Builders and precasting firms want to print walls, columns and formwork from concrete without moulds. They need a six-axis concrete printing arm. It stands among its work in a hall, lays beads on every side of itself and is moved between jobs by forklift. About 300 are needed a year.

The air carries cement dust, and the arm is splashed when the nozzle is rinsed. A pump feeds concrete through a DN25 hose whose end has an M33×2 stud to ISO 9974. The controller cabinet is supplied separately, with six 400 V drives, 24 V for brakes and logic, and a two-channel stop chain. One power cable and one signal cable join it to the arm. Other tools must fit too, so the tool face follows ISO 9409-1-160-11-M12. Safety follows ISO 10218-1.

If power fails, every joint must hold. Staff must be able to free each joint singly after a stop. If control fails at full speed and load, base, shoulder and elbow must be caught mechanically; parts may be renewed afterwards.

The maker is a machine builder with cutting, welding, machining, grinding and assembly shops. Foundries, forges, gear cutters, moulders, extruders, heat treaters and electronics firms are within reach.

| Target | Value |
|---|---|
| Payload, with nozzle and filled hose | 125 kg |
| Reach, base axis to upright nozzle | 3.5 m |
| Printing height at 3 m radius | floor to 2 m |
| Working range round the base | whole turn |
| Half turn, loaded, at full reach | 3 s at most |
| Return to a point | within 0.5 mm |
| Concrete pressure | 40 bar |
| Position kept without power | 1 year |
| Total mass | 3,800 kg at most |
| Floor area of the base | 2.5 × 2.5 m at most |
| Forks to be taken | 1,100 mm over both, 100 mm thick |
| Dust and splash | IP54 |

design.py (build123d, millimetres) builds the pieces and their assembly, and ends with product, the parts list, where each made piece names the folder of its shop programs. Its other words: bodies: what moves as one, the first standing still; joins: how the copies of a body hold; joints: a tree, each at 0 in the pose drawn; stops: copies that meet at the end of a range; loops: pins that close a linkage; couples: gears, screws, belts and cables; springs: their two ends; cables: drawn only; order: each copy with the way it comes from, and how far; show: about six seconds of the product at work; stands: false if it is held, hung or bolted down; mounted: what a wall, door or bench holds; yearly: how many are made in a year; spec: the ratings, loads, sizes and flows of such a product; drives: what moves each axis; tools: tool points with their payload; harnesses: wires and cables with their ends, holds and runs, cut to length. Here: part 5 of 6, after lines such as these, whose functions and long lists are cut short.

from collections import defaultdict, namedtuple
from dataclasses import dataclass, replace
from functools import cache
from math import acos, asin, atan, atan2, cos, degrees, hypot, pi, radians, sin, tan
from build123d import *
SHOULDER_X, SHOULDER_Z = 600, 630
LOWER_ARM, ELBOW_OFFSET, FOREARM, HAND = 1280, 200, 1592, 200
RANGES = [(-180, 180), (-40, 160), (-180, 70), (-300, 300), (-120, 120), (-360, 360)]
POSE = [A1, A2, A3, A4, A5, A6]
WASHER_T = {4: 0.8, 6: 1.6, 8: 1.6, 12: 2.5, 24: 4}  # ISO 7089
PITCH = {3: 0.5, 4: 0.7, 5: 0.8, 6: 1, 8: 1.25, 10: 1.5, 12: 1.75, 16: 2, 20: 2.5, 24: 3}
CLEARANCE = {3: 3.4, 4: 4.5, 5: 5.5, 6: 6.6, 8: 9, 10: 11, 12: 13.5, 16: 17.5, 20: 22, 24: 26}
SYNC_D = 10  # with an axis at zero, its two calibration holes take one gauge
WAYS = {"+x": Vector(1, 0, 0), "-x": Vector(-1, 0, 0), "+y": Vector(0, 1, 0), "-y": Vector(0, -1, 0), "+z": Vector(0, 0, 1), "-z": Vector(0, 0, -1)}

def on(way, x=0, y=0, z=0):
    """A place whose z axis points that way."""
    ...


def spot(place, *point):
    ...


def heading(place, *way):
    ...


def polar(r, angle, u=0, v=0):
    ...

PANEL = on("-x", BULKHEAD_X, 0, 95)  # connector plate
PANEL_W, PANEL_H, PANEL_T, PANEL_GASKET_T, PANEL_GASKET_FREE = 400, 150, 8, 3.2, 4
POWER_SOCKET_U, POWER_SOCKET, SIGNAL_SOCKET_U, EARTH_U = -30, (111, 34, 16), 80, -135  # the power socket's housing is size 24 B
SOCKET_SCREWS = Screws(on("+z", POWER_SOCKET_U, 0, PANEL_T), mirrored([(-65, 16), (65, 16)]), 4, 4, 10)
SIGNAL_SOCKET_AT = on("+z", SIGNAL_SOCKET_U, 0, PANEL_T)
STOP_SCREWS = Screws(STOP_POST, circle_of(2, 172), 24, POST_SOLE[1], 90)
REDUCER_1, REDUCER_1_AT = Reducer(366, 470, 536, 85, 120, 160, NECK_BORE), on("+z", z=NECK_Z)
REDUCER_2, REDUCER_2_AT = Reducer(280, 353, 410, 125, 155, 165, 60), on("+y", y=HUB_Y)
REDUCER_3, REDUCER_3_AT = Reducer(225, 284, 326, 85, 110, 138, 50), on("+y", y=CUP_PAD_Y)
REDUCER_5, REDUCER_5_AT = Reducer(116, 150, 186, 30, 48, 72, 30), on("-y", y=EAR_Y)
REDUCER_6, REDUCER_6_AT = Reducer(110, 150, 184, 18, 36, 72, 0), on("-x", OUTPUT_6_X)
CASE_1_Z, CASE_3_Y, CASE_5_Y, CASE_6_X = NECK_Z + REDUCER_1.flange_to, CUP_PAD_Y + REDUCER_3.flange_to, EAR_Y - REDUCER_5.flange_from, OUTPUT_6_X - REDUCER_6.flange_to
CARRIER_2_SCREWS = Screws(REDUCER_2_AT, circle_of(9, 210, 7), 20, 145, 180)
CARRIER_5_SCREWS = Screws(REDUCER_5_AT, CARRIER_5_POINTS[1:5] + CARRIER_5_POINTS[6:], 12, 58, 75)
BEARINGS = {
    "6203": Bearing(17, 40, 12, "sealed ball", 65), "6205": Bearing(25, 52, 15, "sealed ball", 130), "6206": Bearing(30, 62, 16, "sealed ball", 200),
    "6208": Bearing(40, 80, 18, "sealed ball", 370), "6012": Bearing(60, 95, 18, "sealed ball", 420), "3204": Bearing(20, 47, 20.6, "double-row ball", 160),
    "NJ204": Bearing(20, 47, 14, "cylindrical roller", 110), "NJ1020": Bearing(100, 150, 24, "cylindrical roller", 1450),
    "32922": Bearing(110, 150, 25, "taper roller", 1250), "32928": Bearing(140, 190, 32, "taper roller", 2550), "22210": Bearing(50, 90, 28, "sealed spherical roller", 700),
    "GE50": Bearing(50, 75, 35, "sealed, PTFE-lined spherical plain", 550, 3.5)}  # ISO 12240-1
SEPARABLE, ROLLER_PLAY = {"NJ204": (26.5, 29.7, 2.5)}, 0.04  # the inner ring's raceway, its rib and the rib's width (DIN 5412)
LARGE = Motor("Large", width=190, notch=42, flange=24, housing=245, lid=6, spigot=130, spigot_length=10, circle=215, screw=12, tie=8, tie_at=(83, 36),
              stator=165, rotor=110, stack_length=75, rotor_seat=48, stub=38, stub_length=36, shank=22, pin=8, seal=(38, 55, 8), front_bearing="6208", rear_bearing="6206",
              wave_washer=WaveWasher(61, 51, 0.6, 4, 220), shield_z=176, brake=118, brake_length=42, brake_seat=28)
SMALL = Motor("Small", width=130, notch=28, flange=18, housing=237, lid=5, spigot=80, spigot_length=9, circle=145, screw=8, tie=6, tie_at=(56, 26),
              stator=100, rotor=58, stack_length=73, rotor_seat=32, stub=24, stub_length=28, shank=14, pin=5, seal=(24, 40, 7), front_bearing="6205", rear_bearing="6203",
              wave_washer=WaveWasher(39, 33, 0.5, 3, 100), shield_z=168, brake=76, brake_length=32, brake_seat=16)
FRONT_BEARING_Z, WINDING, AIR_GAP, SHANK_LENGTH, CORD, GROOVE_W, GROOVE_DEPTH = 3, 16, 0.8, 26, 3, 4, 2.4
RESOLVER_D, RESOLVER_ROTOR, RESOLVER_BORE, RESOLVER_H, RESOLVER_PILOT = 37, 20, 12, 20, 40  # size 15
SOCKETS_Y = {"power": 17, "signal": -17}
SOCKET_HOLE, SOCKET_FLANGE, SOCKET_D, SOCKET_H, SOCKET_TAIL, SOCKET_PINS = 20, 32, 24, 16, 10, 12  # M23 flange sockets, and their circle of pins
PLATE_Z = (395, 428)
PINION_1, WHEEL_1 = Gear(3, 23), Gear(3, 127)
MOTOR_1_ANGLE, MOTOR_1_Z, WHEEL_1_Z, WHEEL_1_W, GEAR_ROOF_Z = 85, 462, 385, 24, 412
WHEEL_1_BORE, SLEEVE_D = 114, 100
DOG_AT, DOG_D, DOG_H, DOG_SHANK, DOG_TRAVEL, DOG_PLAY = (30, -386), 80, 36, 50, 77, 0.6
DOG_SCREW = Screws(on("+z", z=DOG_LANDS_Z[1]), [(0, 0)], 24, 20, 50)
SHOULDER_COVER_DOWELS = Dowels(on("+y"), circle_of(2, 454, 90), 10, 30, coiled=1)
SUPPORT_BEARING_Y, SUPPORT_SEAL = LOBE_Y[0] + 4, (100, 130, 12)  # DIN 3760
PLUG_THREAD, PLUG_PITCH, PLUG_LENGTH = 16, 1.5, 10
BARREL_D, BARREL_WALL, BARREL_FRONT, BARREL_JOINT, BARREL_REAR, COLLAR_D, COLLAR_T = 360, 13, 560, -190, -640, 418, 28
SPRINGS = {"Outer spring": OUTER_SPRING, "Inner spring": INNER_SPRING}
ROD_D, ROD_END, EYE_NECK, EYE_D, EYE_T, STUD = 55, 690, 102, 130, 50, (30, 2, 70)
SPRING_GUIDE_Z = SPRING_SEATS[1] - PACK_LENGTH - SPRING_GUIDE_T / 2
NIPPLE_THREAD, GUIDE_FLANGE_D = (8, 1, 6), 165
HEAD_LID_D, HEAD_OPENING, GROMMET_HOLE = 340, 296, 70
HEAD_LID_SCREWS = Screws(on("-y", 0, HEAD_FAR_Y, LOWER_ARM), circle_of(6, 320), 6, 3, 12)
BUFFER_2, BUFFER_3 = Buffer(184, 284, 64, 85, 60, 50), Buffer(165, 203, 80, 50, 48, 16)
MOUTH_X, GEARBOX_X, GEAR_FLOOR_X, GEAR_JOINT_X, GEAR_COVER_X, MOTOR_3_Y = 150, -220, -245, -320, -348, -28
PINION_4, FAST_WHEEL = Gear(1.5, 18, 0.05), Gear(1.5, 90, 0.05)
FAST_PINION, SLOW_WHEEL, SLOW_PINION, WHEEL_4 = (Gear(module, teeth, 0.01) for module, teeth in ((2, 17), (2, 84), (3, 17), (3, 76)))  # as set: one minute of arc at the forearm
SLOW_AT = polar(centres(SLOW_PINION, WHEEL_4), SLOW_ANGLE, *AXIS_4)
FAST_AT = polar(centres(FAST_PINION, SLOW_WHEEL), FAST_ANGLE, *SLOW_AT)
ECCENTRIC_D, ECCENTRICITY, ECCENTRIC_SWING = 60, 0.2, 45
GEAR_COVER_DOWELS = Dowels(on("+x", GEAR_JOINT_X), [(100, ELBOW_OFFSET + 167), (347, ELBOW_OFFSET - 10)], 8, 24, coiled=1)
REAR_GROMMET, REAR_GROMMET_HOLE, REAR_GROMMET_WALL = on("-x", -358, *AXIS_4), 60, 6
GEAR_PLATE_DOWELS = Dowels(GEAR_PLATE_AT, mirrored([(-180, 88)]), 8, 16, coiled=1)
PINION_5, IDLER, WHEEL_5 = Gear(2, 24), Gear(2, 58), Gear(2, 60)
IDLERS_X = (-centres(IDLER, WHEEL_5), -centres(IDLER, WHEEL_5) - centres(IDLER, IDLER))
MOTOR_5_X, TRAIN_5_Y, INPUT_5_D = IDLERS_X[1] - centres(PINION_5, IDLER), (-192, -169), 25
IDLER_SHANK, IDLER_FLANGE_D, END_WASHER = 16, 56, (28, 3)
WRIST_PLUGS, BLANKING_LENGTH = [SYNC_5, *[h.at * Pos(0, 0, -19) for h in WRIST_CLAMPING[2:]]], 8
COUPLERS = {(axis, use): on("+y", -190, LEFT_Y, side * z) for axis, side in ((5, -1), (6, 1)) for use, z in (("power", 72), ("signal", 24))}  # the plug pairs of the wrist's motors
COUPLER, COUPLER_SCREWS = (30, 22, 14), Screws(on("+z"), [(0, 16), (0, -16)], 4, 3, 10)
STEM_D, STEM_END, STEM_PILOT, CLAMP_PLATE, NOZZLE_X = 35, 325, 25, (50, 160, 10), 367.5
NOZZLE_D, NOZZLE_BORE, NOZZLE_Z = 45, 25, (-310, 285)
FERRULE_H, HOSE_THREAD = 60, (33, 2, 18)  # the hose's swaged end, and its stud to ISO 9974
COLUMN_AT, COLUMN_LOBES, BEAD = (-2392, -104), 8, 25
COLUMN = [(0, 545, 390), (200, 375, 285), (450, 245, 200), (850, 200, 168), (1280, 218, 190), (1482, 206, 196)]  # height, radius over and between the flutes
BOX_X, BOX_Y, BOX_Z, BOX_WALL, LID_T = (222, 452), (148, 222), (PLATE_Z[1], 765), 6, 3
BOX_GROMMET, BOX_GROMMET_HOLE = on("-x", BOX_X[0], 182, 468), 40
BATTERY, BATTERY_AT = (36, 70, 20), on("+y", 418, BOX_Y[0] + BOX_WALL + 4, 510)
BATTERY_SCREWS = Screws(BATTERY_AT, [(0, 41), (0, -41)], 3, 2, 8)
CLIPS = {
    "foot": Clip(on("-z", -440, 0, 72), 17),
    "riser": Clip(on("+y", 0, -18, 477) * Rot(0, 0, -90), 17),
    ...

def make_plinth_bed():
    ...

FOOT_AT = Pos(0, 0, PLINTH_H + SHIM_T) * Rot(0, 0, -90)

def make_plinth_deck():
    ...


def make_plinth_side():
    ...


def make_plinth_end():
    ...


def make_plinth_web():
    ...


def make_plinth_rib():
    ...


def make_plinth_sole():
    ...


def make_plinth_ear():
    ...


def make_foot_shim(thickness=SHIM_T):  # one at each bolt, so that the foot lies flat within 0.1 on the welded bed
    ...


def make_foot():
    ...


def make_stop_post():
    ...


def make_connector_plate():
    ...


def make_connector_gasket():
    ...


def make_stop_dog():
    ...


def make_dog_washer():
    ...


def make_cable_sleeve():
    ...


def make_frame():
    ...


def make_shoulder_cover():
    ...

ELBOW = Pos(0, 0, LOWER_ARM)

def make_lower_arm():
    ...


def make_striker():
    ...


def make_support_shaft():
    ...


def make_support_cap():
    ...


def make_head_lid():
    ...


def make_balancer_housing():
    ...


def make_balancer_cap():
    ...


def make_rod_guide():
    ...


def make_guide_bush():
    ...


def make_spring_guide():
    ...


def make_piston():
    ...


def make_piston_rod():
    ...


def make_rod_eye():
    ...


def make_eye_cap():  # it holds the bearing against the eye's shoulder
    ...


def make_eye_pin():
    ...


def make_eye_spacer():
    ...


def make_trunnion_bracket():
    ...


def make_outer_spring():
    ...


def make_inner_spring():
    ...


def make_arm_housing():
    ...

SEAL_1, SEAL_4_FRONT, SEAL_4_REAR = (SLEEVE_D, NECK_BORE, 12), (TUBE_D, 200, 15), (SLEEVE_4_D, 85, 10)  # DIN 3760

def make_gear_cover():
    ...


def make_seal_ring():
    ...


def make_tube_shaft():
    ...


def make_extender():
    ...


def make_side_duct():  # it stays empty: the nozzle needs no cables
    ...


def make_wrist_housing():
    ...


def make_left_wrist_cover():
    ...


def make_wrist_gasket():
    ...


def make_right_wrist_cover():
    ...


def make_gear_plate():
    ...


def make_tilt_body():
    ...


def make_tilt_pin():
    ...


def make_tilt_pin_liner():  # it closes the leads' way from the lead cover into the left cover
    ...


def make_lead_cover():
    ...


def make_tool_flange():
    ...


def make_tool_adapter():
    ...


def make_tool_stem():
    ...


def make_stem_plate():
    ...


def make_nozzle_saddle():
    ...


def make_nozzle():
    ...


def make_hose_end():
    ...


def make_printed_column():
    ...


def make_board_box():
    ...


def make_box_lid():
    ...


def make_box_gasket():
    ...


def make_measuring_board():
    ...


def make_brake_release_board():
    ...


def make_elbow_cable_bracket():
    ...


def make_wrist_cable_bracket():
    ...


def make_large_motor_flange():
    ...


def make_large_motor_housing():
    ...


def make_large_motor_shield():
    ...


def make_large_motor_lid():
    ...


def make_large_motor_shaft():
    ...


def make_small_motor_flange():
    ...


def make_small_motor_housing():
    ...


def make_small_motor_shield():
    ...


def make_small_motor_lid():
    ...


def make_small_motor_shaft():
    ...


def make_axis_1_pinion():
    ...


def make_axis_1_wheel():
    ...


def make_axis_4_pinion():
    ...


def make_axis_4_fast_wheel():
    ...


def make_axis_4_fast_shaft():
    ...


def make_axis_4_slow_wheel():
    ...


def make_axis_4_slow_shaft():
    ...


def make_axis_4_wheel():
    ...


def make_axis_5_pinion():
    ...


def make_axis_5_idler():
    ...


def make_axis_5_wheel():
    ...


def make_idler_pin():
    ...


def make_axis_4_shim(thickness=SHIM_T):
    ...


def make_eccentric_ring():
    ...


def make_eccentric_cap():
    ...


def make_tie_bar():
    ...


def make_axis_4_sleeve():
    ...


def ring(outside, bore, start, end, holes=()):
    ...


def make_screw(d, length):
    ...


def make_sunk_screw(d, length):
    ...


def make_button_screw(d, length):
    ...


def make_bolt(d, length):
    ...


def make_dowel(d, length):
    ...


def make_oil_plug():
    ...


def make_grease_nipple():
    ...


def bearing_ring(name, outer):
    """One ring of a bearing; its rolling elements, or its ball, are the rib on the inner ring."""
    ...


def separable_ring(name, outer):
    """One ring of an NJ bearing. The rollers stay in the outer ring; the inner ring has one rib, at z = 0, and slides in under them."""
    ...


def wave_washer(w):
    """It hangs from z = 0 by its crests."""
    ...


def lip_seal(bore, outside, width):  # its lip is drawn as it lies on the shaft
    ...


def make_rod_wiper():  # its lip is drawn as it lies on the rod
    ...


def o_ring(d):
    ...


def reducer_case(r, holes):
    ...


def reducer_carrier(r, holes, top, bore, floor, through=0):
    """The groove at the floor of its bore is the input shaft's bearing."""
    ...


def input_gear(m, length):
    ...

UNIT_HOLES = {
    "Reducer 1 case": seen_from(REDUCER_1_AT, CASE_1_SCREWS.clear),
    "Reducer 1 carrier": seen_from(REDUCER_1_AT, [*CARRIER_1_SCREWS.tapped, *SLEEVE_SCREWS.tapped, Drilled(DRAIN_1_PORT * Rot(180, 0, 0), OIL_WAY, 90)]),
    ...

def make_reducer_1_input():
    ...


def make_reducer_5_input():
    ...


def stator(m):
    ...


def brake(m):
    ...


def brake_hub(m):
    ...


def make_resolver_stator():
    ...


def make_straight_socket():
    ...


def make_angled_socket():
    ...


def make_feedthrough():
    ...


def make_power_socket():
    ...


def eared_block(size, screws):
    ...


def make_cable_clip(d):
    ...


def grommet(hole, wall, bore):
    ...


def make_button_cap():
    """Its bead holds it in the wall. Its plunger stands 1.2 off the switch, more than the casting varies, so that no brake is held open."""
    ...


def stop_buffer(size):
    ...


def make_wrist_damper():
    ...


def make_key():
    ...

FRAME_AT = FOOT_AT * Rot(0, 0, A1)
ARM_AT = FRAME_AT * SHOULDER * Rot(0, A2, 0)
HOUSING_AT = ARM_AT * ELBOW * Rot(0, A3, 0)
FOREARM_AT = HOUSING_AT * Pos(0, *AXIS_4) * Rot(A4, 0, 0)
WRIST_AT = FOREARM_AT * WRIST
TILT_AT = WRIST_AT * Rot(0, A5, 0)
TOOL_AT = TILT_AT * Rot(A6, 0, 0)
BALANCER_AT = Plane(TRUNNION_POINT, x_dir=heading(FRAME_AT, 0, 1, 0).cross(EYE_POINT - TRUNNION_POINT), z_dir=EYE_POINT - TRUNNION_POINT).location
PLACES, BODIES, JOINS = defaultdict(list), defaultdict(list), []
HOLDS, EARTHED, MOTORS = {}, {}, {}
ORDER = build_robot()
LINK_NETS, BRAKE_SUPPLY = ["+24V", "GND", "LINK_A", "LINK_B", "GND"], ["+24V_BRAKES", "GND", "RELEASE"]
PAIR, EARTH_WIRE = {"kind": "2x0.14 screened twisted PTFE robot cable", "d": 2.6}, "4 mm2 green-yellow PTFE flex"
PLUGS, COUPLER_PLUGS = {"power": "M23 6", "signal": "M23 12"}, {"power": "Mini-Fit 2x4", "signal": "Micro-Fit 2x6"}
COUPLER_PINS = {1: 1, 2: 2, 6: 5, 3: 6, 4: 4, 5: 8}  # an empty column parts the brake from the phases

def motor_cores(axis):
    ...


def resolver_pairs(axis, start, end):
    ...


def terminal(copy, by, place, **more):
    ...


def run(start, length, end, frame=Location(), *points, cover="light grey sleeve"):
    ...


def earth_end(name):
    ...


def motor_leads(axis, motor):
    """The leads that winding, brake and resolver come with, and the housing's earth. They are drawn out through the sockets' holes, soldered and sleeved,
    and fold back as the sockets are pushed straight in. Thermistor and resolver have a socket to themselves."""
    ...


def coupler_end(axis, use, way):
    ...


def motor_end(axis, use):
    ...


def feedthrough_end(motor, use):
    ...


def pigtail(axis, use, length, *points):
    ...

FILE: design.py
def hand_harness():
    """Lead cover, tilt pin and liner are threaded over the pigtails of motor 6, which share one sleeve as far as the clip on the cheek."""
    motor, cores, y = MOTORS[6], motor_cores(6), CLIPS["tilt pin"].middle.position.Y
    singles = {"power": cores["winding"] + cores["earth"] + cores["brake"], "signal": cores["thermistor"]}
    spiral = [(x, y, z) for x, z in (polar(r, 90 - 45 * k) for k, r in enumerate((66, 68, 72, 73, 70, 60, 48)))]
    return {
        "name": "Motor 6 pigtails", "after": motor["sockets"]["signal"],
        "ends": {**{f"{use} coupler": {**coupler_end(6, use, "+x"), "after": "Wrist cable bracket-1"} for use in PLUGS}, **{use: feedthrough_end(motor, use) for use in PLUGS}},
        "holds": {**{name: HOLDS[name] for name in HAND_CLIPS}, "fork": {"at": spot(TILT_AT, -22, 71, 0), "along": heading(TILT_AT, 1, 0, 0)}},
        "runs": [*[run(use, 46, "fork", cover=None) for use in PLUGS],
                 run("fork", 190, "tilt pin", TILT_AT, (-4, 77, 0), (2, 95, 0), (-1, 136, 0), (18, 157, -2), (40, 153, 16), (31, 144, 38)),
                 run("loop", 425, "tilt pin", WRIST_AT, *spiral), run("loop", 115, "power coupler"), run("loop", 130, "signal coupler")],
        "wires": [[c.net, f"{use} coupler.{COUPLER_PINS.get(c.pin, c.pin)}", f"{use}.{c.pin}", c.wire, c.amps] for use in PLUGS for c in singles[use]],
        "cables": resolver_pairs(6, "signal coupler", "signal")}


def arm_wires(axis):
    cores = motor_cores(axis)
    pins = COUPLER_PINS if (axis, "power") in COUPLERS else {}
    starts = [*[f"power.{4 * axis - k}" for k in (3, 2, 1, 0)], f"brakes.{axis}", f"brakes.{axis + 6}"]
    return [*[[c.net, start, f"power {axis}.{pins.get(c.pin, c.pin)}", c.wire, c.amps] for start, c in zip(starts, cores["winding"] + cores["earth"] + cores["brake"])],
            *[[c.net, f"port {axis}.{c.pin}", f"signal {axis}.{c.pin}", c.wire, c.amps] for c in cores["thermistor"]]]


HAND_CLIPS = ("loop", "tilt pin")
PANEL_AT = FOOT_AT * PANEL * Pos(0, 0, PANEL_GASKET_T)
ARM_HARNESS = {
    "name": "Arm", "after": "@connector panel",
    "ends": {"power": terminal("Connector plate-1", "heavy-duty 25", PANEL_AT * SOCKET_SCREWS.at * on("-z", z=-POWER_SOCKET[2]), drawn="Power socket-1", amps=40, fitted_in_place=True),
             "signal": terminal("Connector plate-1", "M23 9", PANEL_AT * SIGNAL_SOCKET_AT * on("-z", z=-SOCKET_TAIL), drawn="Signal socket-1", fitted_in_place=True),
             **{name: earth_end(name) for name in ("panel", "panel to arm", "frame", "lower arm")},
             "link": {"board": "Measuring board-1", "ref": "J7"}, "brake supply": {"board": "Brake release board-1", "ref": "J1"},
             "brakes": {"board": "Brake release board-1", "ref": "J2", "keyed": "white housing"},
             **{f"port {axis}": {"board": "Measuring board-1", "ref": f"J{axis}", "keyed": "numbered sleeves, and leads cut to length"} for axis in MOTORS},
             **{f"{use} {axis}": motor_end(axis, use) for axis in MOTORS for use in PLUGS}},
    "holds": {**{name: hold for name, hold in HOLDS.items() if name not in HAND_CLIPS}, "fork": {"at": spot(FRAME_AT, 0, -55, 560), "along": heading(FRAME_AT, 0, 1, 0)}},
    "runs": [
        run("power", 220, "foot"), run("signal", 245, "foot"),
        *[run(name, 280, "foot", FOOT_AT, (-620, -95, z), (-540, -40, 48), cover=None) for name, z in (("panel", 72), ("panel to arm", 104))],
        run("foot", 855, "riser", FOOT_AT, (-250, 0, 45), (-100, 0, 45), (-28, 0, 80), (0, 0, 160), (0, 0, 400)),
        run("riser", 115, "fork", FRAME_AT, (0, -15, 540)), run("riser", 160, "frame", FRAME_AT, (-12, -6, 525), (-62, -10, 525), cover=None),
        *[run("fork", 140, f"{use} 1") for use in PLUGS],
        run("fork", 240, "wall", FRAME_AT, (20, -5, 565), (80, 14, 585)),
        *[run("wall", 375, f"{use} 2", FRAME_AT, (300, 62, 605), (360, 100, 620 + y / 2), (425, 109, 630 + y), (465, 126, 630 + y)) for use, y in SOCKETS_Y.items()],
        run("fork", 545, "box", FRAME_AT, (12, 5, 562), (55, 50, 556), (105, 90, 525), (150, 152, 482), (222, 182, 468), (290, 182, 470)),
        *[run("box", length, f"port {axis}", cover=None) for axis, length in enumerate((135, 120, 110, 105, 105, 120), 1)], run("box", 130, "link", cover=None),
        run("box", 145, "brake supply", FRAME_AT, (325, 202, 585), (295, 196, 565), cover=None), run("box", 135, "brakes", FRAME_AT, (325, 196, 590), cover=None),
        run("fork", 330, "floor", FRAME_AT, (-40, -130, 535), (-110, -205, 465)),
        run("floor", 450, "shoulder", FRAME_AT, (-130, -400, 455), (-110, -470, 480), (-50, -520, 520), (40, -508, 555)),
        run("shoulder", 885, "cheek", FRAME_AT, (300, -530, 580), (420, -600, 610), (530, -625, 625), (592, -570, 630), (600, -490, 630), (600, -400, 630), (600, -338, 658)),
        run("cheek", 125, "lower arm", ARM_AT, (12, -316, 160), (55, -320, 160), cover=None),
        run("cheek", 950, "head", ARM_AT, (0, -300, 260), (0, -250, 520), (0, -262, 850)),
        run("head", 280, "lid", ARM_AT * ELBOW, (0, -288, -90), (0, -274, -35)),
        run("lid", 660, "elbow", HOUSING_AT, (25, -385, 10), (160, -415, 35), (300, -375, 60), (350, -280, 70)),
        run("elbow", 390, "barrel", HOUSING_AT, (342, 0, 66), (295, 88, 82), (215, 130, 106)),
        run("barrel", 390, "power 3", HOUSING_AT, (20, 95, 108), (-70, 30, 104), (-112, 4, 72)),
        run("barrel", 435, "signal 3", HOUSING_AT, (20, 95, 108), (-80, 26, 104), (-128, -6, 60)),
        run("barrel", 135, "power 4"), run("barrel", 150, "signal 4"),
        run("barrel", 445, "gearbox", HOUSING_AT, (0, 126, 108), (-95, 102, 106), (-155, 88, 84), (-210, 82, 48)),
        run("gearbox", 370, "rear", HOUSING_AT, (-370, 80, 46), (-425, 66, 72), (-445, 40, 122), (-425, 13, 178)),
        run("rear", 1725, "wrist", WRIST_AT, (-1592, 0, 0), (-1000, 0, 0), (-600, 5, 0), (-500, 22, 0), (-450, 52, 0), (-424, 105, 0), (-395, 140, 0)),
        *[run("wrist", 150 if use == "power" else 130, f"{use} {axis}") for axis, use in COUPLERS]],
    "wires": [["PE", "power.25", "panel.1", EARTH_WIRE], ["PE", "panel to arm.1", "frame.1", EARTH_WIRE], ["PE", "frame.1", "lower arm.1", EARTH_WIRE],
              *[wire for axis in sorted(MOTORS) for wire in arm_wires(axis)],
              *[[net, f"signal.{pin}", f"link.{pin}", f"AWG22 {colour} PTFE flex 1000 V", 0.2] for pin, (net, colour) in enumerate(zip(LINK_NETS, ("red", "blue")), 1)],
              *[[net, f"signal.{pin + 5}", f"brake supply.{pin}", f"0.75 mm2 {colour} PTFE flex 1000 V", 3.9] for pin, (net, colour) in enumerate(zip(BRAKE_SUPPLY, ("red", "blue", "violet")), 1)]],
    "cables": [{**PAIR, "from": "signal", "to": "link", "cores": [[LINK_NETS[pin - 1], str(pin), str(pin), colour, 0.05] for pin, colour in ((3, "white"), (4, "brown"), (5, "screen"))]},
               *[pair for axis in sorted(MOTORS) for pair in resolver_pairs(axis, f"port {axis}", f"signal {axis}")]]}
PIGTAILS = [pigtail(5, "power", 450, (-135, 142, -66), (-135, 156, -48), (-190, 158, -48), (-330, 148, -56), (-378, 128, -48), (-394, 80, -24)),
            pigtail(5, "signal", 480, (-125, 142, -24), (-125, 166, -36), (-190, 168, -36), (-330, 156, -40), (-380, 132, -30), (-394, 80, 4)),
            hand_harness()]
EARTH_STRAPS = [{"name": f"{end.capitalize()} earth strap", "ends": {name: earth_end(name) for name in (start, end)}, "runs": [[start, length, end]],
                 "wires": [["PE", f"{start}.1", f"{end}.1", "6 mm2 green-yellow"]]} for start, length, end in (("panel to foot", 110, "foot"), ("foot to plinth", 105, "plinth"))]
BATTERY_HARNESS = {
    "name": "Battery lead", "after": "Battery-1",
    "ends": {"battery": terminal("Battery-1", "lead", FRAME_AT * BATTERY_AT * Pos(0, -25, BATTERY[2])), "board": {"board": "Measuring board-1", "ref": "J8"}},
    "runs": [run("battery", 185, "board", FRAME_AT, (420, 203, 560), (420, 203, 660), cover="twisted")],
    "wires": [["BATTERY", "battery.1", "board.1", "AWG24 red", 0.1], ["GND", "battery.2", "board.2", "AWG24 black", 0.1]]}
HARNESSES = [ARM_HARNESS, *PIGTAILS, *EARTH_STRAPS, BATTERY_HARNESS, *[leads for axis, motor in sorted(MOTORS.items()) for leads in motor_leads(axis, motor)]]

# The concrete hose arches from its swaged end to the pump's outlet. Its arch goes with the tool, and its slack isn't drawn
HOSE = [{"d": 42, "finish": "white plastic", "through": [["tool", spot(TOOL_AT, NOZZLE_X, 0, NOZZLE_Z[1]), [0, 0, 1]], ["tool", [-2470, -200, 2640], [-0.3, 0.35, 0.9]],
                                                        ["tool", [-2605, 150, 2850], [-0.5, 0.85, 0]], ["base", [-2730, 750, 2310], [0.05, 0.5, -0.85]],
                                                        ["base", [-2655, 1080, 1690], [0.05, 0.4, -0.9]], ["base", [-2630, 1380, 930], [0, 0.45, -0.9]],
                                                        ["base", [-2900, 2090, 350], [-0.65, 0.75, 0]]]}]


def copies(name, piece):
    return [at * piece for at in PLACES[name]]


if __name__ == "__main__":
    assembly = Compound(children=[
        *copies("Plinth bed", make_plinth_bed()),  # Plinth bed
        *copies("Plinth rib", make_plinth_rib()),  # Plinth rib
        *copies("Plinth deck", make_plinth_deck()),  # Plinth deck
        *copies("Plinth web", make_plinth_web()),  # Plinth web
        *copies("Plinth end", make_plinth_end()),  # Plinth end
        *copies("Plinth sole", make_plinth_sole()),  # Plinth sole
        *copies("Plinth ear", make_plinth_ear()),  # Plinth ear
        *copies("Plinth side", make_plinth_side()),  # Plinth side
        *copies("Reducer 1 case", reducer_case(REDUCER_1, UNIT_HOLES["Reducer 1 case"])),  # Reducer 1 case
        *copies("Reducer 1 carrier", reducer_carrier(REDUCER_1, UNIT_HOLES["Reducer 1 carrier"], top=158, bore=164.06, floor=89.95, through=SLEEVE_D + 0.03)),  # Reducer 1 carrier
        *copies("Reducer 1 input", make_reducer_1_input()),  # Reducer 1 input
        *copies("Axis 1 wheel", make_axis_1_wheel()),  # Axis 1 wheel
        *copies("Frame", make_frame()),  # Frame
        *copies("Sleeve seal", lip_seal(*SEAL_1)),  # Sleeve seal
        *copies("Oil plug", make_oil_plug()),  # Oil plug
        *copies("Cable clip 17", make_cable_clip(17)),  # Cable clip 17
        *copies("Cable clip 11", make_cable_clip(11)),  # Cable clip 11
        *copies("Cable clip 8", make_cable_clip(8)),  # Cable clip 8
        *copies("Shoulder buffer", stop_buffer(BUFFER_2)),  # Shoulder buffer
        *copies("Elbow buffer", stop_buffer(BUFFER_3)),  # Elbow buffer
        *copies("Stop dog", make_stop_dog()),  # Stop dog
        *copies("Dog washer", make_dog_washer()),  # Dog washer
        *copies("Support seal", lip_seal(*SUPPORT_SEAL)),  # Support seal
        *copies("Foot", make_foot()),  # Foot
        *copies("Cable sleeve", make_cable_sleeve()),  # Cable sleeve
        *copies("Sleeve O ring", o_ring(SLEEVE_D)),  # Sleeve O ring
        *copies("Foot shim", make_foot_shim()),  # Foot shim
        *copies("Stop post", make_stop_post()),  # Stop post
        *copies("Large motor housing", make_large_motor_housing()),  # Large motor housing
        *copies("Large stator", stator(LARGE)),  # Large stator
        *copies("Large motor shield", make_large_motor_shield()),  # Large motor shield
        *copies("Large wave washer", wave_washer(LARGE.wave_washer)),  # Large wave washer
        *copies("Large motor shaft", make_large_motor_shaft()),  # Large motor shaft
        *copies("Large rotor", ring(LARGE.rotor, LARGE.rotor_seat, *LARGE.stack)),  # Large rotor
        *copies("Large motor flange", make_large_motor_flange()),  # Large motor flange
        *copies("Bearing 6208 inner", bearing_ring("6208", outer=False)),  # Bearing 6208 inner
        *copies("Bearing 6208 outer", bearing_ring("6208", outer=True)),  # Bearing 6208 outer
        *copies("Bearing 6206 inner", bearing_ring("6206", outer=False)),  # Bearing 6206 inner
        *copies("Bearing 6206 outer", bearing_ring("6206", outer=True)),  # Bearing 6206 outer
        *copies("Large shaft seal", lip_seal(*LARGE.seal)),  # Large shaft seal
        *copies("Large O ring", o_ring(LARGE.spigot)),  # Large O ring
        *copies("Large brake", brake(LARGE)),  # Large brake
        *copies("Large brake hub", brake_hub(LARGE)),  # Large brake hub
        *copies("Resolver stator", make_resolver_stator()),  # Resolver stator
        *copies("Resolver rotor", ring(RESOLVER_ROTOR, RESOLVER_BORE, 2, RESOLVER_H - 1)),  # Resolver rotor
        *copies("Straight power socket", make_straight_socket()),  # Straight power socket
        *copies("Straight signal socket", make_straight_socket()),  # Straight signal socket
        *copies("Large motor lid", make_large_motor_lid()),  # Large motor lid
        *copies("Axis 1 pinion", make_axis_1_pinion()),  # Axis 1 pinion
        *copies("Large cross pin", ring(LARGE.pin, LARGE.pin / 2, -LARGE.stub, 0)),  # Large cross pin
        *copies("Lower arm", make_lower_arm()),  # Lower arm
        *copies("Striker", make_striker()),  # Striker
        *copies("Reducer 2 case", reducer_case(REDUCER_2, UNIT_HOLES["Reducer 2 case"])),  # Reducer 2 case
        *copies("Reducer 2 carrier", reducer_carrier(REDUCER_2, UNIT_HOLES["Reducer 2 carrier"], top=CARRIER_2_SCREWS.grip, bore=30, floor=100)),  # Reducer 2 carrier
        *copies("Support shaft", make_support_shaft()),  # Support shaft
        *copies("Bearing NJ1020 inner", bearing_ring("NJ1020", outer=False)),  # Bearing NJ1020 inner
        *copies("Bearing NJ1020 outer", bearing_ring("NJ1020", outer=True)),  # Bearing NJ1020 outer
        *copies("Support cap", make_support_cap()),  # Support cap
        *copies("Shoulder cover", make_shoulder_cover()),  # Shoulder cover
        *copies("Angled power socket", make_angled_socket()),  # Angled power socket
        *copies("Angled signal socket", make_angled_socket()),  # Angled signal socket
        *copies("Reducer 2 input", input_gear(LARGE, 74)),  # Reducer 2 input
        *copies("Rod guide", make_rod_guide()),  # Rod guide
        *copies("Guide bush", make_guide_bush()),  # Guide bush
        *copies("Grease nipple", make_grease_nipple()),  # Grease nipple
        *copies("Rod wiper", make_rod_wiper()),  # Rod wiper
        *copies("Breather", make_oil_plug()),  # Breather
        *copies("Piston rod", make_piston_rod()),  # Piston rod
        *copies("Piston", make_piston()),  # Piston
        *copies("Balancer housing", make_balancer_housing()),  # Balancer housing
        *copies("Outer spring", make_outer_spring()),  # Outer spring
        *copies("Spring guide", make_spring_guide()),  # Spring guide
        *copies("Inner spring", make_inner_spring()),  # Inner spring
        *copies("Balancer cap", make_balancer_cap()),  # Balancer cap
        *copies("Rod stud", ring(STUD[0], 0, -STUD[2], 0)),  # Rod stud
        *copies("Rod eye", make_rod_eye()),  # Rod eye
        *copies("Eye cap", make_eye_cap()),  # Eye cap
        *copies("Bearing 22210 inner", bearing_ring("22210", outer=False)),  # Bearing 22210 inner
        *copies("Bearing 22210 outer", bearing_ring("22210", outer=True)),  # Bearing 22210 outer
        *copies("Eye spacer", make_eye_spacer()),  # Eye spacer
        *copies("Trunnion bracket", make_trunnion_bracket()),  # Trunnion bracket
        *copies("Bearing GE50 inner", bearing_ring("GE50", outer=False)),  # Bearing GE50 inner
        *copies("Bearing GE50 outer", bearing_ring("GE50", outer=True)),  # Bearing GE50 outer
        *copies("Eye pin", make_eye_pin()),  # Eye pin
        *copies("Arm housing", make_arm_housing()),  # Arm housing
        *copies("Eccentric ring", make_eccentric_ring()),  # Eccentric ring
        *copies("Eccentric cap", make_eccentric_cap()),  # Eccentric cap
        *copies("Eccentric O ring", o_ring(ECCENTRIC_D)),  # Eccentric O ring
        *copies("Tie bar", make_tie_bar()),  # Tie bar
        *copies("Bearing NJ204 inner", separable_ring("NJ204", outer=False)),  # Bearing NJ204 inner
        *copies("Bearing NJ204 outer", separable_ring("NJ204", outer=True)),  # Bearing NJ204 outer
        *copies("Bearing 32928 inner", bearing_ring("32928", outer=False)),  # Bearing 32928 inner
        *copies("Bearing 32928 outer", bearing_ring("32928", outer=True)),  # Bearing 32928 outer
        *copies("Seal ring", make_seal_ring()),  # Seal ring
        *copies("Front tube seal", lip_seal(*SEAL_4_FRONT)),  # Front tube seal
        *copies("Tube shaft", make_tube_shaft()),  # Tube shaft
        *copies("Bearing 32922 inner", bearing_ring("32922", outer=False)),  # Bearing 32922 inner
        *copies("Bearing 32922 outer", bearing_ring("32922", outer=True)),  # Bearing 32922 outer
        *copies("Axis 4 shim", make_axis_4_shim()),  # Axis 4 shim
        *copies("Axis 4 wheel", make_axis_4_wheel()),  # Axis 4 wheel
        *copies("Axis 4 sleeve", make_axis_4_sleeve()),  # Axis 4 sleeve
        *copies("Axis 4 fast shaft", make_axis_4_fast_shaft()),  # Axis 4 fast shaft
        *copies("Key", make_key()),  # Key
        *copies("Axis 4 fast wheel", make_axis_4_fast_wheel()),  # Axis 4 fast wheel
        *copies("Axis 4 slow shaft", make_axis_4_slow_shaft()),  # Axis 4 slow shaft
        *copies("Axis 4 slow wheel", make_axis_4_slow_wheel()),  # Axis 4 slow wheel
        *copies("Gear cover", make_gear_cover()),  # Gear cover
        *copies("Rear tube seal", lip_seal(*SEAL_4_REAR)),  # Rear tube seal
        *copies("Small motor housing", make_small_motor_housing()),  # Small motor housing
        *copies("Small stator", stator(SMALL)),  # Small stator
        *copies("Small motor shield", make_small_motor_shield()),  # Small motor shield
        *copies("Small wave washer", wave_washer(SMALL.wave_washer)),  # Small wave washer
        *copies("Small motor shaft", make_small_motor_shaft()),  # Small motor shaft
        *copies("Small rotor", ring(SMALL.rotor, SMALL.rotor_seat, *SMALL.stack)),  # Small rotor
        *copies("Small motor flange", make_small_motor_flange()),  # Small motor flange
        *copies("Bearing 6205 inner", bearing_ring("6205", outer=False)),  # Bearing 6205 inner
        *copies("Bearing 6205 outer", bearing_ring("6205", outer=True)),  # Bearing 6205 outer
        *copies("Bearing 6203 inner", bearing_ring("6203", outer=False)),  # Bearing 6203 inner
        *copies("Bearing 6203 outer", bearing_ring("6203", outer=True)),  # Bearing 6203 outer
        *copies("Small shaft seal", lip_seal(*SMALL.seal)),  # Small shaft seal
        *copies("Small O ring", o_ring(SMALL.spigot)),  # Small O ring
        *copies("Small brake", brake(SMALL)),  # Small brake
        *copies("Small brake hub", brake_hub(SMALL)),  # Small brake hub
        *copies("Small motor lid", make_small_motor_lid()),  # Small motor lid
        *copies("Axis 4 pinion", make_axis_4_pinion()),  # Axis 4 pinion
        *copies("Small cross pin", ring(SMALL.pin, SMALL.pin / 2, -SMALL.stub, 0)),  # Small cross pin
        *copies("Reducer 3 case", reducer_case(REDUCER_3, UNIT_HOLES["Reducer 3 case"])),  # Reducer 3 case
        *copies("Reducer 3 carrier", reducer_carrier(REDUCER_3, UNIT_HOLES["Reducer 3 carrier"], top=132, bore=30, floor=82)),  # Reducer 3 carrier
        *copies("Reducer 3 input", input_gear(LARGE, 74)),  # Reducer 3 input
        *copies("Elbow cable bracket", make_elbow_cable_bracket()),  # Elbow cable bracket
        *copies("Extender", make_extender()),  # Extender
        *copies("Gear plate", make_gear_plate()),  # Gear plate
        *copies("Feedthrough", make_feedthrough()),  # Feedthrough
        *copies("Axis 5 pinion", make_axis_5_pinion()),  # Axis 5 pinion
        *copies("Idler pin", make_idler_pin()),  # Idler pin
        *copies("Axis 5 idler", make_axis_5_idler()),  # Axis 5 idler
        *copies("Bearing 3204 inner", bearing_ring("3204", outer=False)),  # Bearing 3204 inner
        *copies("Bearing 3204 outer", bearing_ring("3204", outer=True)),  # Bearing 3204 outer
        *copies("End washer", ring(END_WASHER[0], CLEARANCE[6], 0, END_WASHER[1])),  # End washer
        *copies("Wrist housing", make_wrist_housing()),  # Wrist housing
        *copies("Wrist damper", make_wrist_damper()),  # Wrist damper
        *copies("Tilt body", make_tilt_body()),  # Tilt body
        *copies("Reducer 6 case", reducer_case(REDUCER_6, UNIT_HOLES["Reducer 6 case"])),  # Reducer 6 case
        *copies("Reducer 6 carrier", reducer_carrier(REDUCER_6, UNIT_HOLES["Reducer 6 carrier"], top=66, bore=22, floor=34)),  # Reducer 6 carrier
        *copies("Reducer 6 input", input_gear(SMALL, 32)),  # Reducer 6 input
        *copies("Tool flange", make_tool_flange()),  # Tool flange
        *copies("Reducer 5 case", reducer_case(REDUCER_5, UNIT_HOLES["Reducer 5 case"])),  # Reducer 5 case
        *copies("Reducer 5 carrier", reducer_carrier(REDUCER_5, UNIT_HOLES["Reducer 5 carrier"], top=CARRIER_5_SCREWS.grip, bore=32.06, floor=19.95)),  # Reducer 5 carrier
        *copies("Reducer 5 input", make_reducer_5_input()),  # Reducer 5 input
        *copies("Bearing 6012 inner", bearing_ring("6012", outer=False)),  # Bearing 6012 inner
        *copies("Bearing 6012 outer", bearing_ring("6012", outer=True)),  # Bearing 6012 outer
        *copies("Tilt pin", make_tilt_pin()),  # Tilt pin
        *copies("Tilt pin liner", make_tilt_pin_liner()),  # Tilt pin liner
        *copies("Lead cover", make_lead_cover()),  # Lead cover
        *copies("Blanking plug", ring(SYNC_D + 1.5, 0, -BLANKING_LENGTH, 0)),  # Blanking plug
        *copies("Wrist gasket", make_wrist_gasket()),  # Wrist gasket
        *copies("Axis 5 wheel", make_axis_5_wheel()),  # Axis 5 wheel
        *copies("Right wrist cover", make_right_wrist_cover()),  # Right wrist cover
        *copies("Wrist power coupler", eared_block(COUPLER, COUPLER_SCREWS)),  # Wrist power coupler
        *copies("Wrist signal coupler", eared_block(COUPLER, COUPLER_SCREWS)),  # Wrist signal coupler
        *copies("Wrist cable bracket", make_wrist_cable_bracket()),  # Wrist cable bracket
        *copies("Side duct", make_side_duct()),  # Side duct
        *copies("Board box", make_board_box()),  # Board box
        *copies("Button cap", make_button_cap()),  # Button cap
        *copies("Box grommet", grommet(BOX_GROMMET_HOLE, BOX_WALL, CLIPS["box"].d + 1)),  # Box grommet
        *copies("Brake release board", make_brake_release_board()),  # Brake release board
        *copies("Measuring board", make_measuring_board()),  # Measuring board
        *copies("Battery", eared_block(BATTERY, BATTERY_SCREWS)),  # Battery

        *copies("Connector gasket", make_connector_gasket()),  # Connector gasket
        *copies("Connector plate", make_connector_plate()),  # Connector plate
        *copies("Power socket", make_power_socket()),  # Power socket
        *copies("Signal socket", make_straight_socket()),  # Signal socket
        *copies("Head lid", make_head_lid()),  # Head lid
        *copies("Head grommet", grommet(GROMMET_HOLE, HEAD_LID_SCREWS.grip, CLIPS["head"].d)),  # Head grommet
        *copies("Rear grommet", grommet(REAR_GROMMET_HOLE, REAR_GROMMET_WALL, CLIPS["gearbox"].d)),  # Rear grommet
        *copies("Box gasket", make_box_gasket()),  # Box gasket
        *copies("Box lid", make_box_lid()),  # Box lid
        *copies("Left wrist cover", make_left_wrist_cover()),  # Left wrist cover
        *copies("Tool adapter", make_tool_adapter()),  # Tool adapter
        *copies("Tool stem", make_tool_stem()),  # Tool stem
        *copies("Stem plate", make_stem_plate()),  # Stem plate
        *copies("Nozzle saddle", make_nozzle_saddle()),  # Nozzle saddle
        *copies("Nozzle", make_nozzle()),  # Nozzle
        *copies("Hose end", make_hose_end()),  # Hose end
        *copies("Printed column", make_printed_column()),  # Printed column
        *copies("Bolt M24x110", make_bolt(24, 110)),  # Bolt M24x110
        *copies("Lock washer", ring(12, 6.4, 0, WASHER_T[6])),  # Lock washer
        *copies("Button screw M6x12", make_button_screw(6, 12)),  # Button screw M6x12
        *copies("Spring pin 8x16", ring(8, 4, 0, 16)),  # Spring pin 8x16
        *copies("Spring pin 8x24", ring(8, 4, 0, 24)),  # Spring pin 8x24
        *copies("Spring pin 10x30", ring(10, 5, 0, 30)),  # Spring pin 10x30
        *copies("Dowel 8x16", make_dowel(8, 16)),  # Dowel 8x16
        *copies("Dowel 8x24", make_dowel(8, 24)),  # Dowel 8x24
        *copies("Dowel 10x30", make_dowel(10, 30)),  # Dowel 10x30
        *copies("Dowel 12x20", make_dowel(12, 20)),  # Dowel 12x20
        *copies("Dowel 20x40", make_dowel(20, 40)),  # Dowel 20x40
        *copies("Screw M3x8", make_screw(3, 8)),  # Screw M3x8
        *copies("Screw M3x25", make_screw(3, 25)),  # Screw M3x25
        *copies("Screw M4x8", make_screw(4, 8)),  # Screw M4x8
        *copies("Screw M4x10", make_screw(4, 10)),  # Screw M4x10
        *copies("Screw M5x16", make_screw(5, 16)),  # Screw M5x16
        *copies("Screw M5x20", make_screw(5, 20)),  # Screw M5x20
        *copies("Screw M5x40", make_screw(5, 40)),  # Screw M5x40
        *copies("Screw M5x50", make_screw(5, 50)),  # Screw M5x50
        *copies("Screw M6x8", make_screw(6, 8)),  # Screw M6x8
        *copies("Screw M6x10", make_screw(6, 10)),  # Screw M6x10
        *copies("Screw M6x12", make_screw(6, 12)),  # Screw M6x12
        *copies("Screw M6x16", make_screw(6, 16)),  # Screw M6x16
        *copies("Screw M6x20", make_screw(6, 20)),  # Screw M6x20
        *copies("Screw M6x25", make_screw(6, 25)),  # Screw M6x25
        *copies("Screw M6x30", make_screw(6, 30)),  # Screw M6x30
        *copies("Screw M6x45", make_screw(6, 45)),  # Screw M6x45
        *copies("Screw M8x16", make_screw(8, 16)),  # Screw M8x16
        *copies("Screw M8x20", make_screw(8, 20)),  # Screw M8x20
        *copies("Screw M8x25", make_screw(8, 25)),  # Screw M8x25
        *copies("Screw M8x30", make_screw(8, 30)),  # Screw M8x30
        *copies("Screw M8x35", make_screw(8, 35)),  # Screw M8x35
        *copies("Screw M10x25", make_screw(10, 25)),  # Screw M10x25
        *copies("Screw M10x30", make_screw(10, 30)),  # Screw M10x30
        *copies("Screw M10x35", make_screw(10, 35)),  # Screw M10x35
        *copies("Screw M10x45", make_screw(10, 45)),  # Screw M10x45
        *copies("Screw M10x110", make_screw(10, 110)),  # Screw M10x110
        *copies("Screw M12x40", make_screw(12, 40)),  # Screw M12x40
        *copies("Screw M12x45", make_screw(12, 45)),  # Screw M12x45
        *copies("Screw M12x50", make_screw(12, 50)),  # Screw M12x50
        *copies("Screw M12x55", make_screw(12, 55)),  # Screw M12x55
        *copies("Screw M12x60", make_screw(12, 60)),  # Screw M12x60
        *copies("Screw M12x75", make_screw(12, 75)),  # Screw M12x75
        *copies("Screw M16x60", make_screw(16, 60)),  # Screw M16x60
        *copies("Screw M20x65", make_screw(20, 65)),  # Screw M20x65
        *copies("Screw M20x180", make_screw(20, 180)),  # Screw M20x180
        *copies("Screw M24x50", make_screw(24, 50)),  # Screw M24x50
        *copies("Screw M24x90", make_screw(24, 90)),  # Screw M24x90
        *copies("Sunk screw M4x12", make_sunk_screw(4, 12)),  # Sunk screw M4x12
        *copies("Sunk screw M5x16", make_sunk_screw(5, 16)),  # Sunk screw M5x16
        *copies("Sunk screw M6x16", make_sunk_screw(6, 16)),  # Sunk screw M6x16
        *copies("Sunk screw M6x25", make_sunk_screw(6, 25)),  # Sunk screw M6x25
        *copies("Sunk screw M6x30", make_sunk_screw(6, 30)),  # Sunk screw M6x30
        *copies("Sunk screw M8x20", make_sunk_screw(8, 20)),  # Sunk screw M8x20
        *copies("Sunk screw M8x40", make_sunk_screw(8, 40)),  # Sunk screw M8x40
        *copies("Sunk screw M10x80", make_sunk_screw(10, 80)),  # Sunk screw M10x80
        *copies("Sunk screw M12x30", make_sunk_screw(12, 30)),  # Sunk screw M12x30
        *copies("Washer M4", ring(9, 4.3, 0, WASHER_T[4])),  # Washer M4
        *copies("Washer M6", ring(12, 6.4, 0, WASHER_T[6])),  # Washer M6
        *copies("Washer M8", ring(16, 8.4, 0, WASHER_T[8])),  # Washer M8
        *copies("Washer M12", ring(24, 13, 0, WASHER_T[12])),  # Washer M12
        *copies("Washer M24", ring(44, 25, 0, WASHER_T[24])),  # Washer M24
    ])

# Pieces

WHITE = "#e4e4e1 paint"
IRON, CAST_ALUMINIUM, MILD_STEEL, GEAR_STEEL, TOUGH_STEEL = "ductile iron", "aluminium A356", "mild steel S235", "case-hardening steel 16MnCr5", "alloy steel 42CrMo4"
SIZES = (LARGE.size, SMALL.size)
MADE = [
    (MILD_STEEL, WHITE, ["Plinth bed", "Plinth deck", "Plinth side", "Plinth end", "Plinth web", "Plinth rib", "Plinth sole", "Plinth ear", "Connector plate", "Head lid", "Side duct",
                         "Stop post", "Dog washer", "Elbow cable bracket", "Gear plate", "Tool adapter", "Tool stem", "Stem plate", "Nozzle saddle", "Nozzle"]),
    (MILD_STEEL, "steel", ["Axis 4 shim", "Foot shim"]),
    (MILD_STEEL, "zinc steel", ["Wrist cable bracket"]),
    (IRON, WHITE, ["Foot", "Frame", "Shoulder cover", "Lower arm", "Balancer housing", "Balancer cap", "Trunnion bracket", "Arm housing", "Tube shaft", "Extender",
                   "Wrist housing", "Tilt body"]),
    (IRON, "steel", ["Spring guide"]),
    (CAST_ALUMINIUM, WHITE, ["Gear cover", "Lead cover", "Left wrist cover", "Right wrist cover", "Board box"]),
    ("structural steel S355", WHITE, ["Rod eye"]),
    ("steel C45", WHITE, ["Support cap", "Rod guide", "Eye cap", "Seal ring"]),
    ("steel C45", "steel", ["Cable sleeve", "Support shaft", "Eccentric ring", "Eccentric cap", "Tie bar", "Piston", "Eye spacer", "Axis 4 sleeve", *[f"{size} motor shaft" for size in SIZES]]),
    (TOUGH_STEEL, "steel", ["Striker", "Eye pin", "Tilt pin", "Idler pin"]),
    (TOUGH_STEEL, "blackened steel", ["Stop dog"]),
    (TOUGH_STEEL, "nickel", ["Tool flange"]),
    ("hardened shaft steel", "chrome", ["Piston rod"]),
    ("spring steel 51CrV4", "blackened steel", SPRINGS),
    ("phosphor bronze", "bronze", ["Guide bush"]),
    (GEAR_STEEL, "steel", ["Axis 1 pinion", "Axis 1 wheel", "Axis 4 pinion", "Axis 4 fast wheel", "Axis 4 fast shaft", "Axis 4 slow wheel", "Axis 4 slow shaft", "Axis 4 wheel",
                           "Axis 5 pinion", "Axis 5 idler", "Axis 5 wheel"]),
    ("aluminium 6061-T6", WHITE, [f"{size} motor flange" for size in SIZES]),
    ("aluminium 6061-T6", "aluminium", [f"{size} motor shield" for size in SIZES]),
    ("aluminium 6063-T6", WHITE, [f"{size} motor housing" for size in SIZES]),
    ("aluminium 5052-H32", WHITE, ["Box lid", *[f"{size} motor lid" for size in SIZES]]),
    ("acetal (POM)", "black plastic", ["Tilt pin liner"]),
    ("rubber NBR", "black rubber", ["Connector gasket", "Wrist gasket"]),
    ("foam", "black rubber", ["Box gasket"]),
    ("FR4", "green plastic", ["Measuring board", "Brake release board"])]


def bought(name, grams, finish="steel", material="steel", **more):
    return {"bought": name, "grams": grams, "finish": finish, "material": material, **more}


def male(d, pitch, length):
    return [{"male": True, "d": d, "pitch": pitch, "from": [0, 0, 0], "to": [0, 0, -length]}]


def female(holes):
    return [{"male": False, "d": h.tap, "pitch": h.pitch, "from": spot(h.at), "to": spot(h.at, 0, 0, -h.tap_depth)} for h in holes if h.tap]


RATIOS = {1: 37, 2: 260, 3: 220, 5: 57, 6: 81}
REDUCERS = {1: ("hollow cycloidal reducer 4900 N m", 62000, 86000, 7000), 2: ("cycloidal reducer 7000 N m", 44000, 58000, 450), 3: ("cycloidal reducer 4900 N m", 24000, 33000, 450),
            5: ("cycloidal reducer 1000 N m", 4800, 4300, 400), 6: ("cycloidal reducer 600 N m", 4600, 4200, 110)}  # grams of case, carrier and input
STANDARDS = {"Screw": "ISO4762", "Sunk screw": "ISO10642", "Button screw": "ISO7380", "Bolt": "ISO4017", "Dowel": "ISO2338", "Washer": "ISO7089"}
SOFT = {"finish": "black rubber", "material": "rubber FKM"}

PIECES = {name: {"folder": name.lower().replace(" ", "_"), "material": material, "finish": finish} for material, finish, names in MADE for name in names}
PIECES |= {name: {"bought": f"{STANDARDS[kind]} {size}", "finish": "zinc steel"} for name in PLACES for kind, _, size in [name.rpartition(" ")] if kind in STANDARDS}
for screws in (STOP_SCREWS, DOG_SCREW):
    PIECES[f"Screw M{screws.d}x{screws.length}"] |= {"material": "steel", "threads": male(screws.d, PITCH[screws.d], screws.length)}
PIECES |= {f"Bearing {name} {part}": bought(f"{b.kind} bearing {name}, {b.bore} x {b.outside} x {b.width}", round(b.grams * share))
           for name, b in BEARINGS.items() for part, share in zip(("inner", "outer"), (0.25, 0.75) if name in SEPARABLE else (0.4, 0.6))}  # the rollers count with their ring
PIECES |= {f"Reducer {axis} {part}": bought(f"{name}, {RATIOS[axis]}:1, with main bearings and seals", grams, WHITE if part == "case" else "steel")
           for axis, (name, *masses) in REDUCERS.items() for part, grams in zip(("case", "carrier", "input"), masses)}
for m, rating, holding, grams in ((LARGE, "400 V 5.5 kW 28 N m, to 4000 rpm", 42, (8000, 4400, 2500, 400, 11, 4.2)), (SMALL, "400 V 2 kW 9.5 N m, to 4000 rpm", 12, (3300, 1000, 800, 130, 2.7, 1.3))):
    PIECES |= {
        f"{m.size} stator": bought(f"frameless servo motor {rating}, with a thermistor under reinforced insulation", grams[0], "copper"),
        f"{m.size} rotor": bought(f"frameless servo motor {rating}, with a thermistor under reinforced insulation", grams[1], "blackened steel"),
        f"{m.size} brake": bought(f"spring-applied brake 24 V {holding} N m", grams[2], "blackened steel"),
        f"{m.size} brake hub": bought(f"spring-applied brake 24 V {holding} N m", grams[3]),
        f"{m.size} shaft seal": bought("FKM lip seal DIN 3760 {} x {} x {}".format(*m.seal), m.seal[1] // 3, **SOFT),
        f"{m.size} wave washer": bought("wave spring washer for ball bearings {} x {} x {}, {} waves, {} N".format(*m.wave_washer), grams[5], "blackened steel", "spring steel", flexible=True),
        f"{m.size} O ring": {"bought": f"ORING {m.spigot - 5}x{CORD}"},
        f"{m.size} cross pin": bought(f"coiled spring pin ISO 8748 {m.pin} x {m.stub}", grams[4], "blackened steel")}
PIECES |= {name: bought("FKM lip seal DIN 3760 {} x {} x {}".format(*size), size[1], **SOFT)
           for name, size in (("Sleeve seal", SEAL_1), ("Support seal", SUPPORT_SEAL), ("Front tube seal", SEAL_4_FRONT), ("Rear tube seal", SEAL_4_REAR))}
PIECES |= {f"Cable clip {clip.d}": bought(f"cushioned cable clip DIN 3016, {clip.d} mm", clip.d, "zinc steel") for clip in CLIPS.values()}
PIECES |= {f"Spring pin {pins.d}x{pins.length}": bought(f"coiled spring pin ISO 8748 {pins.d} x {pins.length}", grams, "blackened steel")
           for pins, grams in ((GEAR_PLATE_DOWELS, 4.6), (GEAR_COVER_DOWELS, 7), (SHOULDER_COVER_DOWELS, 14))}
PIECES |= {
    "Resolver stator": bought("brushless resolver, size 15, 7 V 10 kHz", 70),
    "Resolver rotor": bought("brushless resolver, size 15, 7 V 10 kHz", 25),
    "Oil plug": bought("taper plug DIN 906 M16x1.5", 11, "zinc steel", threads=male(PLUG_THREAD, PLUG_PITCH, PLUG_LENGTH)),
    "Breather": bought("sintered bronze breather plug M16x1.5, with a hexagon socket", 10, "bronze", "sintered bronze", threads=male(PLUG_THREAD, PLUG_PITCH, PLUG_LENGTH)),
    "Grease nipple": bought("grease nipple DIN 71412 A M8x1", 4, "zinc steel", threads=male(*NIPPLE_THREAD)),
    "Rod wiper": bought("metal-cased rod wiper seal 55 x 65 x 7/10", 18, "black rubber", "rubber NBR"),
    "Hose end": bought("swaged end of a mortar hose DN25, 40 bar, with a sealing stud M33x2", 420, WHITE, threads=male(*HOSE_THREAD)),
    "Rod stud": bought("threaded stud DIN 976 M30x2 x 70, class 10.9", 350, threads=male(*STUD)),
    "Key": bought("parallel key DIN 6885 A 8 x 7 x 18", 7),
    "End washer": bought("shaft end washer 28 x 6.6 x 3", 14),
    "Shoulder buffer": bought("polyurethane buffer block, 60 Shore D, on a steel angle, 100 x 64 x 85", 950, "light grey plastic", "polyurethane"),
    "Elbow buffer": bought("polyurethane buffer block, 60 Shore D, on a steel angle, 38 x 80 x 50", 310, "light grey plastic", "polyurethane"),
    "Sleeve O ring": {"bought": f"ORING {SLEEVE_D - 5}x{CORD}"},
    "Eccentric O ring": {"bought": f"ORING {ECCENTRIC_D - 5}x{CORD}"},
    "Lock washer": bought("serrated contact washer M6", 1, "zinc steel"),
    "Blanking plug": bought("push-in sealing plug for a 10 mm hole", 1, "light grey plastic", "rubber EPDM"),
    "Wrist damper": bought("polyurethane buffer block on a steel plate, 80 x 76 x 28", 480, "light grey plastic", "polyurethane"),
    "Straight power socket": bought("M23 flange socket, 5 pins and earth, 630 V 28 A", 60, "nickel", "brass"),
    "Straight signal socket": bought("M23 flange socket, 12 pins, 160 V", 55, "nickel", "brass"),
    "Angled power socket": bought("M23 flange socket, angled and swivelling, 5 pins and earth, 630 V 28 A", 95, "nickel", "brass"),
    "Angled signal socket": bought("M23 flange socket, angled and swivelling, 12 pins, 160 V", 90, "nickel", "brass"),
    "Signal socket": bought("M23 flange socket, 9 pins, 160 V 8 A", 55, "nickel", "brass"),
    "Feedthrough": bought("potted elbow feedthrough for a 20 mm hole, with its leads, 1000 V", 12, "black plastic", "PA6"),
    "Power socket": bought("heavy-duty modular panel socket, size 24 B, six modules of 4 pins and earth, 830 V 40 A", 420, "grey paint", "aluminium"),
    "Wrist power coupler": bought("Mini-Fit panel coupler socket, 8 pins, 600 V 9 A", 11, "white plastic", "PA6"),
    "Wrist signal coupler": bought("Micro-Fit panel coupler socket, 12 pins", 8, "black plastic", "PA6"),
    "Battery": bought("lithium backup battery pack 7.2 V 2.6 Ah, with fuse", 55, "blue plastic", "ABS"),
    "Button cap": bought("silicone push-button boot for a 14 mm hole", 1, "light grey plastic", "silicone"),
    "Box grommet": bought("split cable grommet for a 40 mm hole", 16, "black rubber", "rubber EPDM"),
    "Head grommet": bought("split cable grommet for a 70 mm hole", 24, "black rubber", "rubber EPDM"),
    "Rear grommet": bought("split sealing cable grommet for a 60 mm hole", 45, "black rubber", "rubber EPDM"),
    "Printed column": bought("column of printed concrete, the workpiece", 210000, "#808080 paint", "concrete", prop=True)}  # the robot prints it, layer on layer
for name, holes in UNIT_HOLES.items():
    if female(holes):
        PIECES[name]["threads"] = female(holes)

# Motion


def hinge(name, on_body, moves, place, way="+z", **more):
    return {"name": name, "type": "hinge", "on": on_body, "moves": moves, "at": spot(place), "axis": heading(place, *WAYS[way]), **more}


def mesh(follows, drive, driven, driver, *between):
    return {"follows": follows, "drive": drive, "ratio": -driver.teeth / driven.teeth, "between": between}


LINKS = ["base", "frame", "lower arm", "arm housing", "forearm", "tilt body", "tool"]
AXES = [(FRAME_AT * REDUCER_1_AT, "+z"), (ARM_AT, "+y"), (HOUSING_AT * Pos(0, CASE_3_Y, 0), "+y"), (FOREARM_AT, "+x"), (TILT_AT, "+y"), (TOOL_AT * Pos(CASE_6_X, 0, 0), "+x")]
JOINTS = [
    *[hinge(f"axis {k + 1}", LINKS[k], LINKS[k + 1], *AXES[k], range=[round(end - POSE[k], 1) for end in RANGES[k]]) for k in range(6)],
    hinge("trunnion", "frame", "balancer", BALANCER_AT, "+y", range=[-12, 10]),
    {**hinge("stroke", "balancer", "rod", BALANCER_AT * Pos(0, 0, BARREL_FRONT), range=[-2, 298]), "type": "slide"},
    {**hinge("spring guide", "balancer", "spring guide", BALANCER_AT * Pos(0, 0, SPRING_GUIDE_Z), range=[-1, 149]), "type": "slide"},
    {**hinge("stop dog", "frame", "stop dog", FRAME_AT * Pos(*DOG_AT, sum(PLATE_Z) / 2), "+x", range=[-DOG_TRAVEL, DOG_TRAVEL]), "type": "slide"},  # the stop post pushes it
    *[hinge(f"motor {axis}", motor["body"], f"rotor {axis}", motor["frame"]) for axis, motor in sorted(MOTORS.items())],
    hinge("input 1", "frame", "input 1", FRAME_AT * Pos(0, 0, WHEEL_1_Z)),
    hinge("slow shaft", "arm housing", "slow shaft 4", HOUSING_AT * on("+x", GEAR_FLOOR_X, *SLOW_AT)),
    hinge("fast shaft", "arm housing", "fast shaft 4", HOUSING_AT * on("+x", GEAR_FLOOR_X, *FAST_AT)),
    hinge("input 5", "forearm", "input 5", WRIST_AT * on("+y", y=TRAIN_5_Y[1])),
    *[hinge(f"idler {k}", "forearm", f"idler {k}", WRIST_AT * on("+y", x, TRAIN_5_Y[1])) for k, x in enumerate(IDLERS_X, 1)]]
COUPLES = [
    *[{"follows": f"input {axis}" if axis in (1, 5) else f"motor {axis}", "drive": f"axis {axis}", "ratio": ratio, "between": [f"Reducer {axis} input-1", f"Reducer {axis} carrier-1"], "unit": True}
      for axis, ratio in RATIOS.items()],
    {"follows": "spring guide", "drive": "stroke", "ratio": 0.5, "between": ["Spring guide-1", "Piston-1"]},  # two like packs share the stroke
    mesh("motor 1", "input 1", PINION_1, WHEEL_1, "Axis 1 pinion-1", "Axis 1 wheel-1"),
    mesh("slow shaft", "axis 4", SLOW_PINION, WHEEL_4, "Axis 4 slow shaft-1", "Axis 4 wheel-1"),
    mesh("fast shaft", "slow shaft", FAST_PINION, SLOW_WHEEL, "Axis 4 fast shaft-1", "Axis 4 slow wheel-1"),
    mesh("motor 4", "fast shaft", PINION_4, FAST_WHEEL, "Axis 4 pinion-1", "Axis 4 fast wheel-1"),
    mesh("idler 1", "input 5", IDLER, WHEEL_5, "Axis 5 idler-1", "Axis 5 wheel-1"),
    mesh("idler 2", "idler 1", IDLER, IDLER, "Axis 5 idler-2", "Axis 5 idler-1"),
    mesh("motor 5", "idler 2", PINION_5, IDLER, "Axis 5 pinion-1", "Axis 5 idler-2")]
# Of the 13.3 kN m that weight and payload put on axis 2, the balancer leaves 5.2 at most to the drive.
# Rated and peak N m at the joint, from motor, ratio and 0.8 efficiency (0.91 for axis 4's spur gears), within what reducer or teeth bear; degrees a second
DRIVES = [(4400, 12000, 110), (5800, 16600, 90), (4900, 12000, 90), (960, 1500, 150), (1000, 2500, 120), (600, 1500, 235)]


def printing_at(x, y, z):
    """The joints' values that put the upright nozzle's tip at that point."""
    local = spot(FOOT_AT.inverse(), x, y, z - NOZZLE_Z[0])
    out, up = hypot(local.X, local.Y) - NOZZLE_X - SHOULDER_X, local.Z - SHOULDER_Z
    span, upper = hypot(out, up), hypot(FOREARM, ELBOW_OFFSET)
    shoulder = 90 - degrees(atan2(up, out) + acos((LOWER_ARM ** 2 + span ** 2 - upper ** 2) / (2 * LOWER_ARM * span)))
    elbow = 90 + degrees(atan2(ELBOW_OFFSET, FOREARM) - acos((LOWER_ARM ** 2 + upper ** 2 - span ** 2) / (2 * LOWER_ARM * upper)))
    angles = [degrees(atan2(local.Y, local.X)), shoulder, elbow, 0, -shoulder - elbow, 0]
    return {f"axis {k + 1}": round(angle - POSE[k], 1) for k, angle in enumerate(angles)}


RIM_Z = COLUMN[-1][0] + 15
SHOW = [*[{"move": printing_at(*polar(COLUMN[-1][2] - BEAD / 2, angle, *COLUMN_AT), RIM_Z), "seconds": 0.35, "steady": True} for angle in range(-55, 261, 45)],
        {"move": printing_at(-1650, -650, 1900), "seconds": 1}, {"move": printing_at(-2500, -1900, 1000), "seconds": 1},
        {"move": printing_at(-2500, -1900, 20), "seconds": 0.8}, {"move": printing_at(-2900, -1300, 20), "seconds": 0.8, "steady": True}]
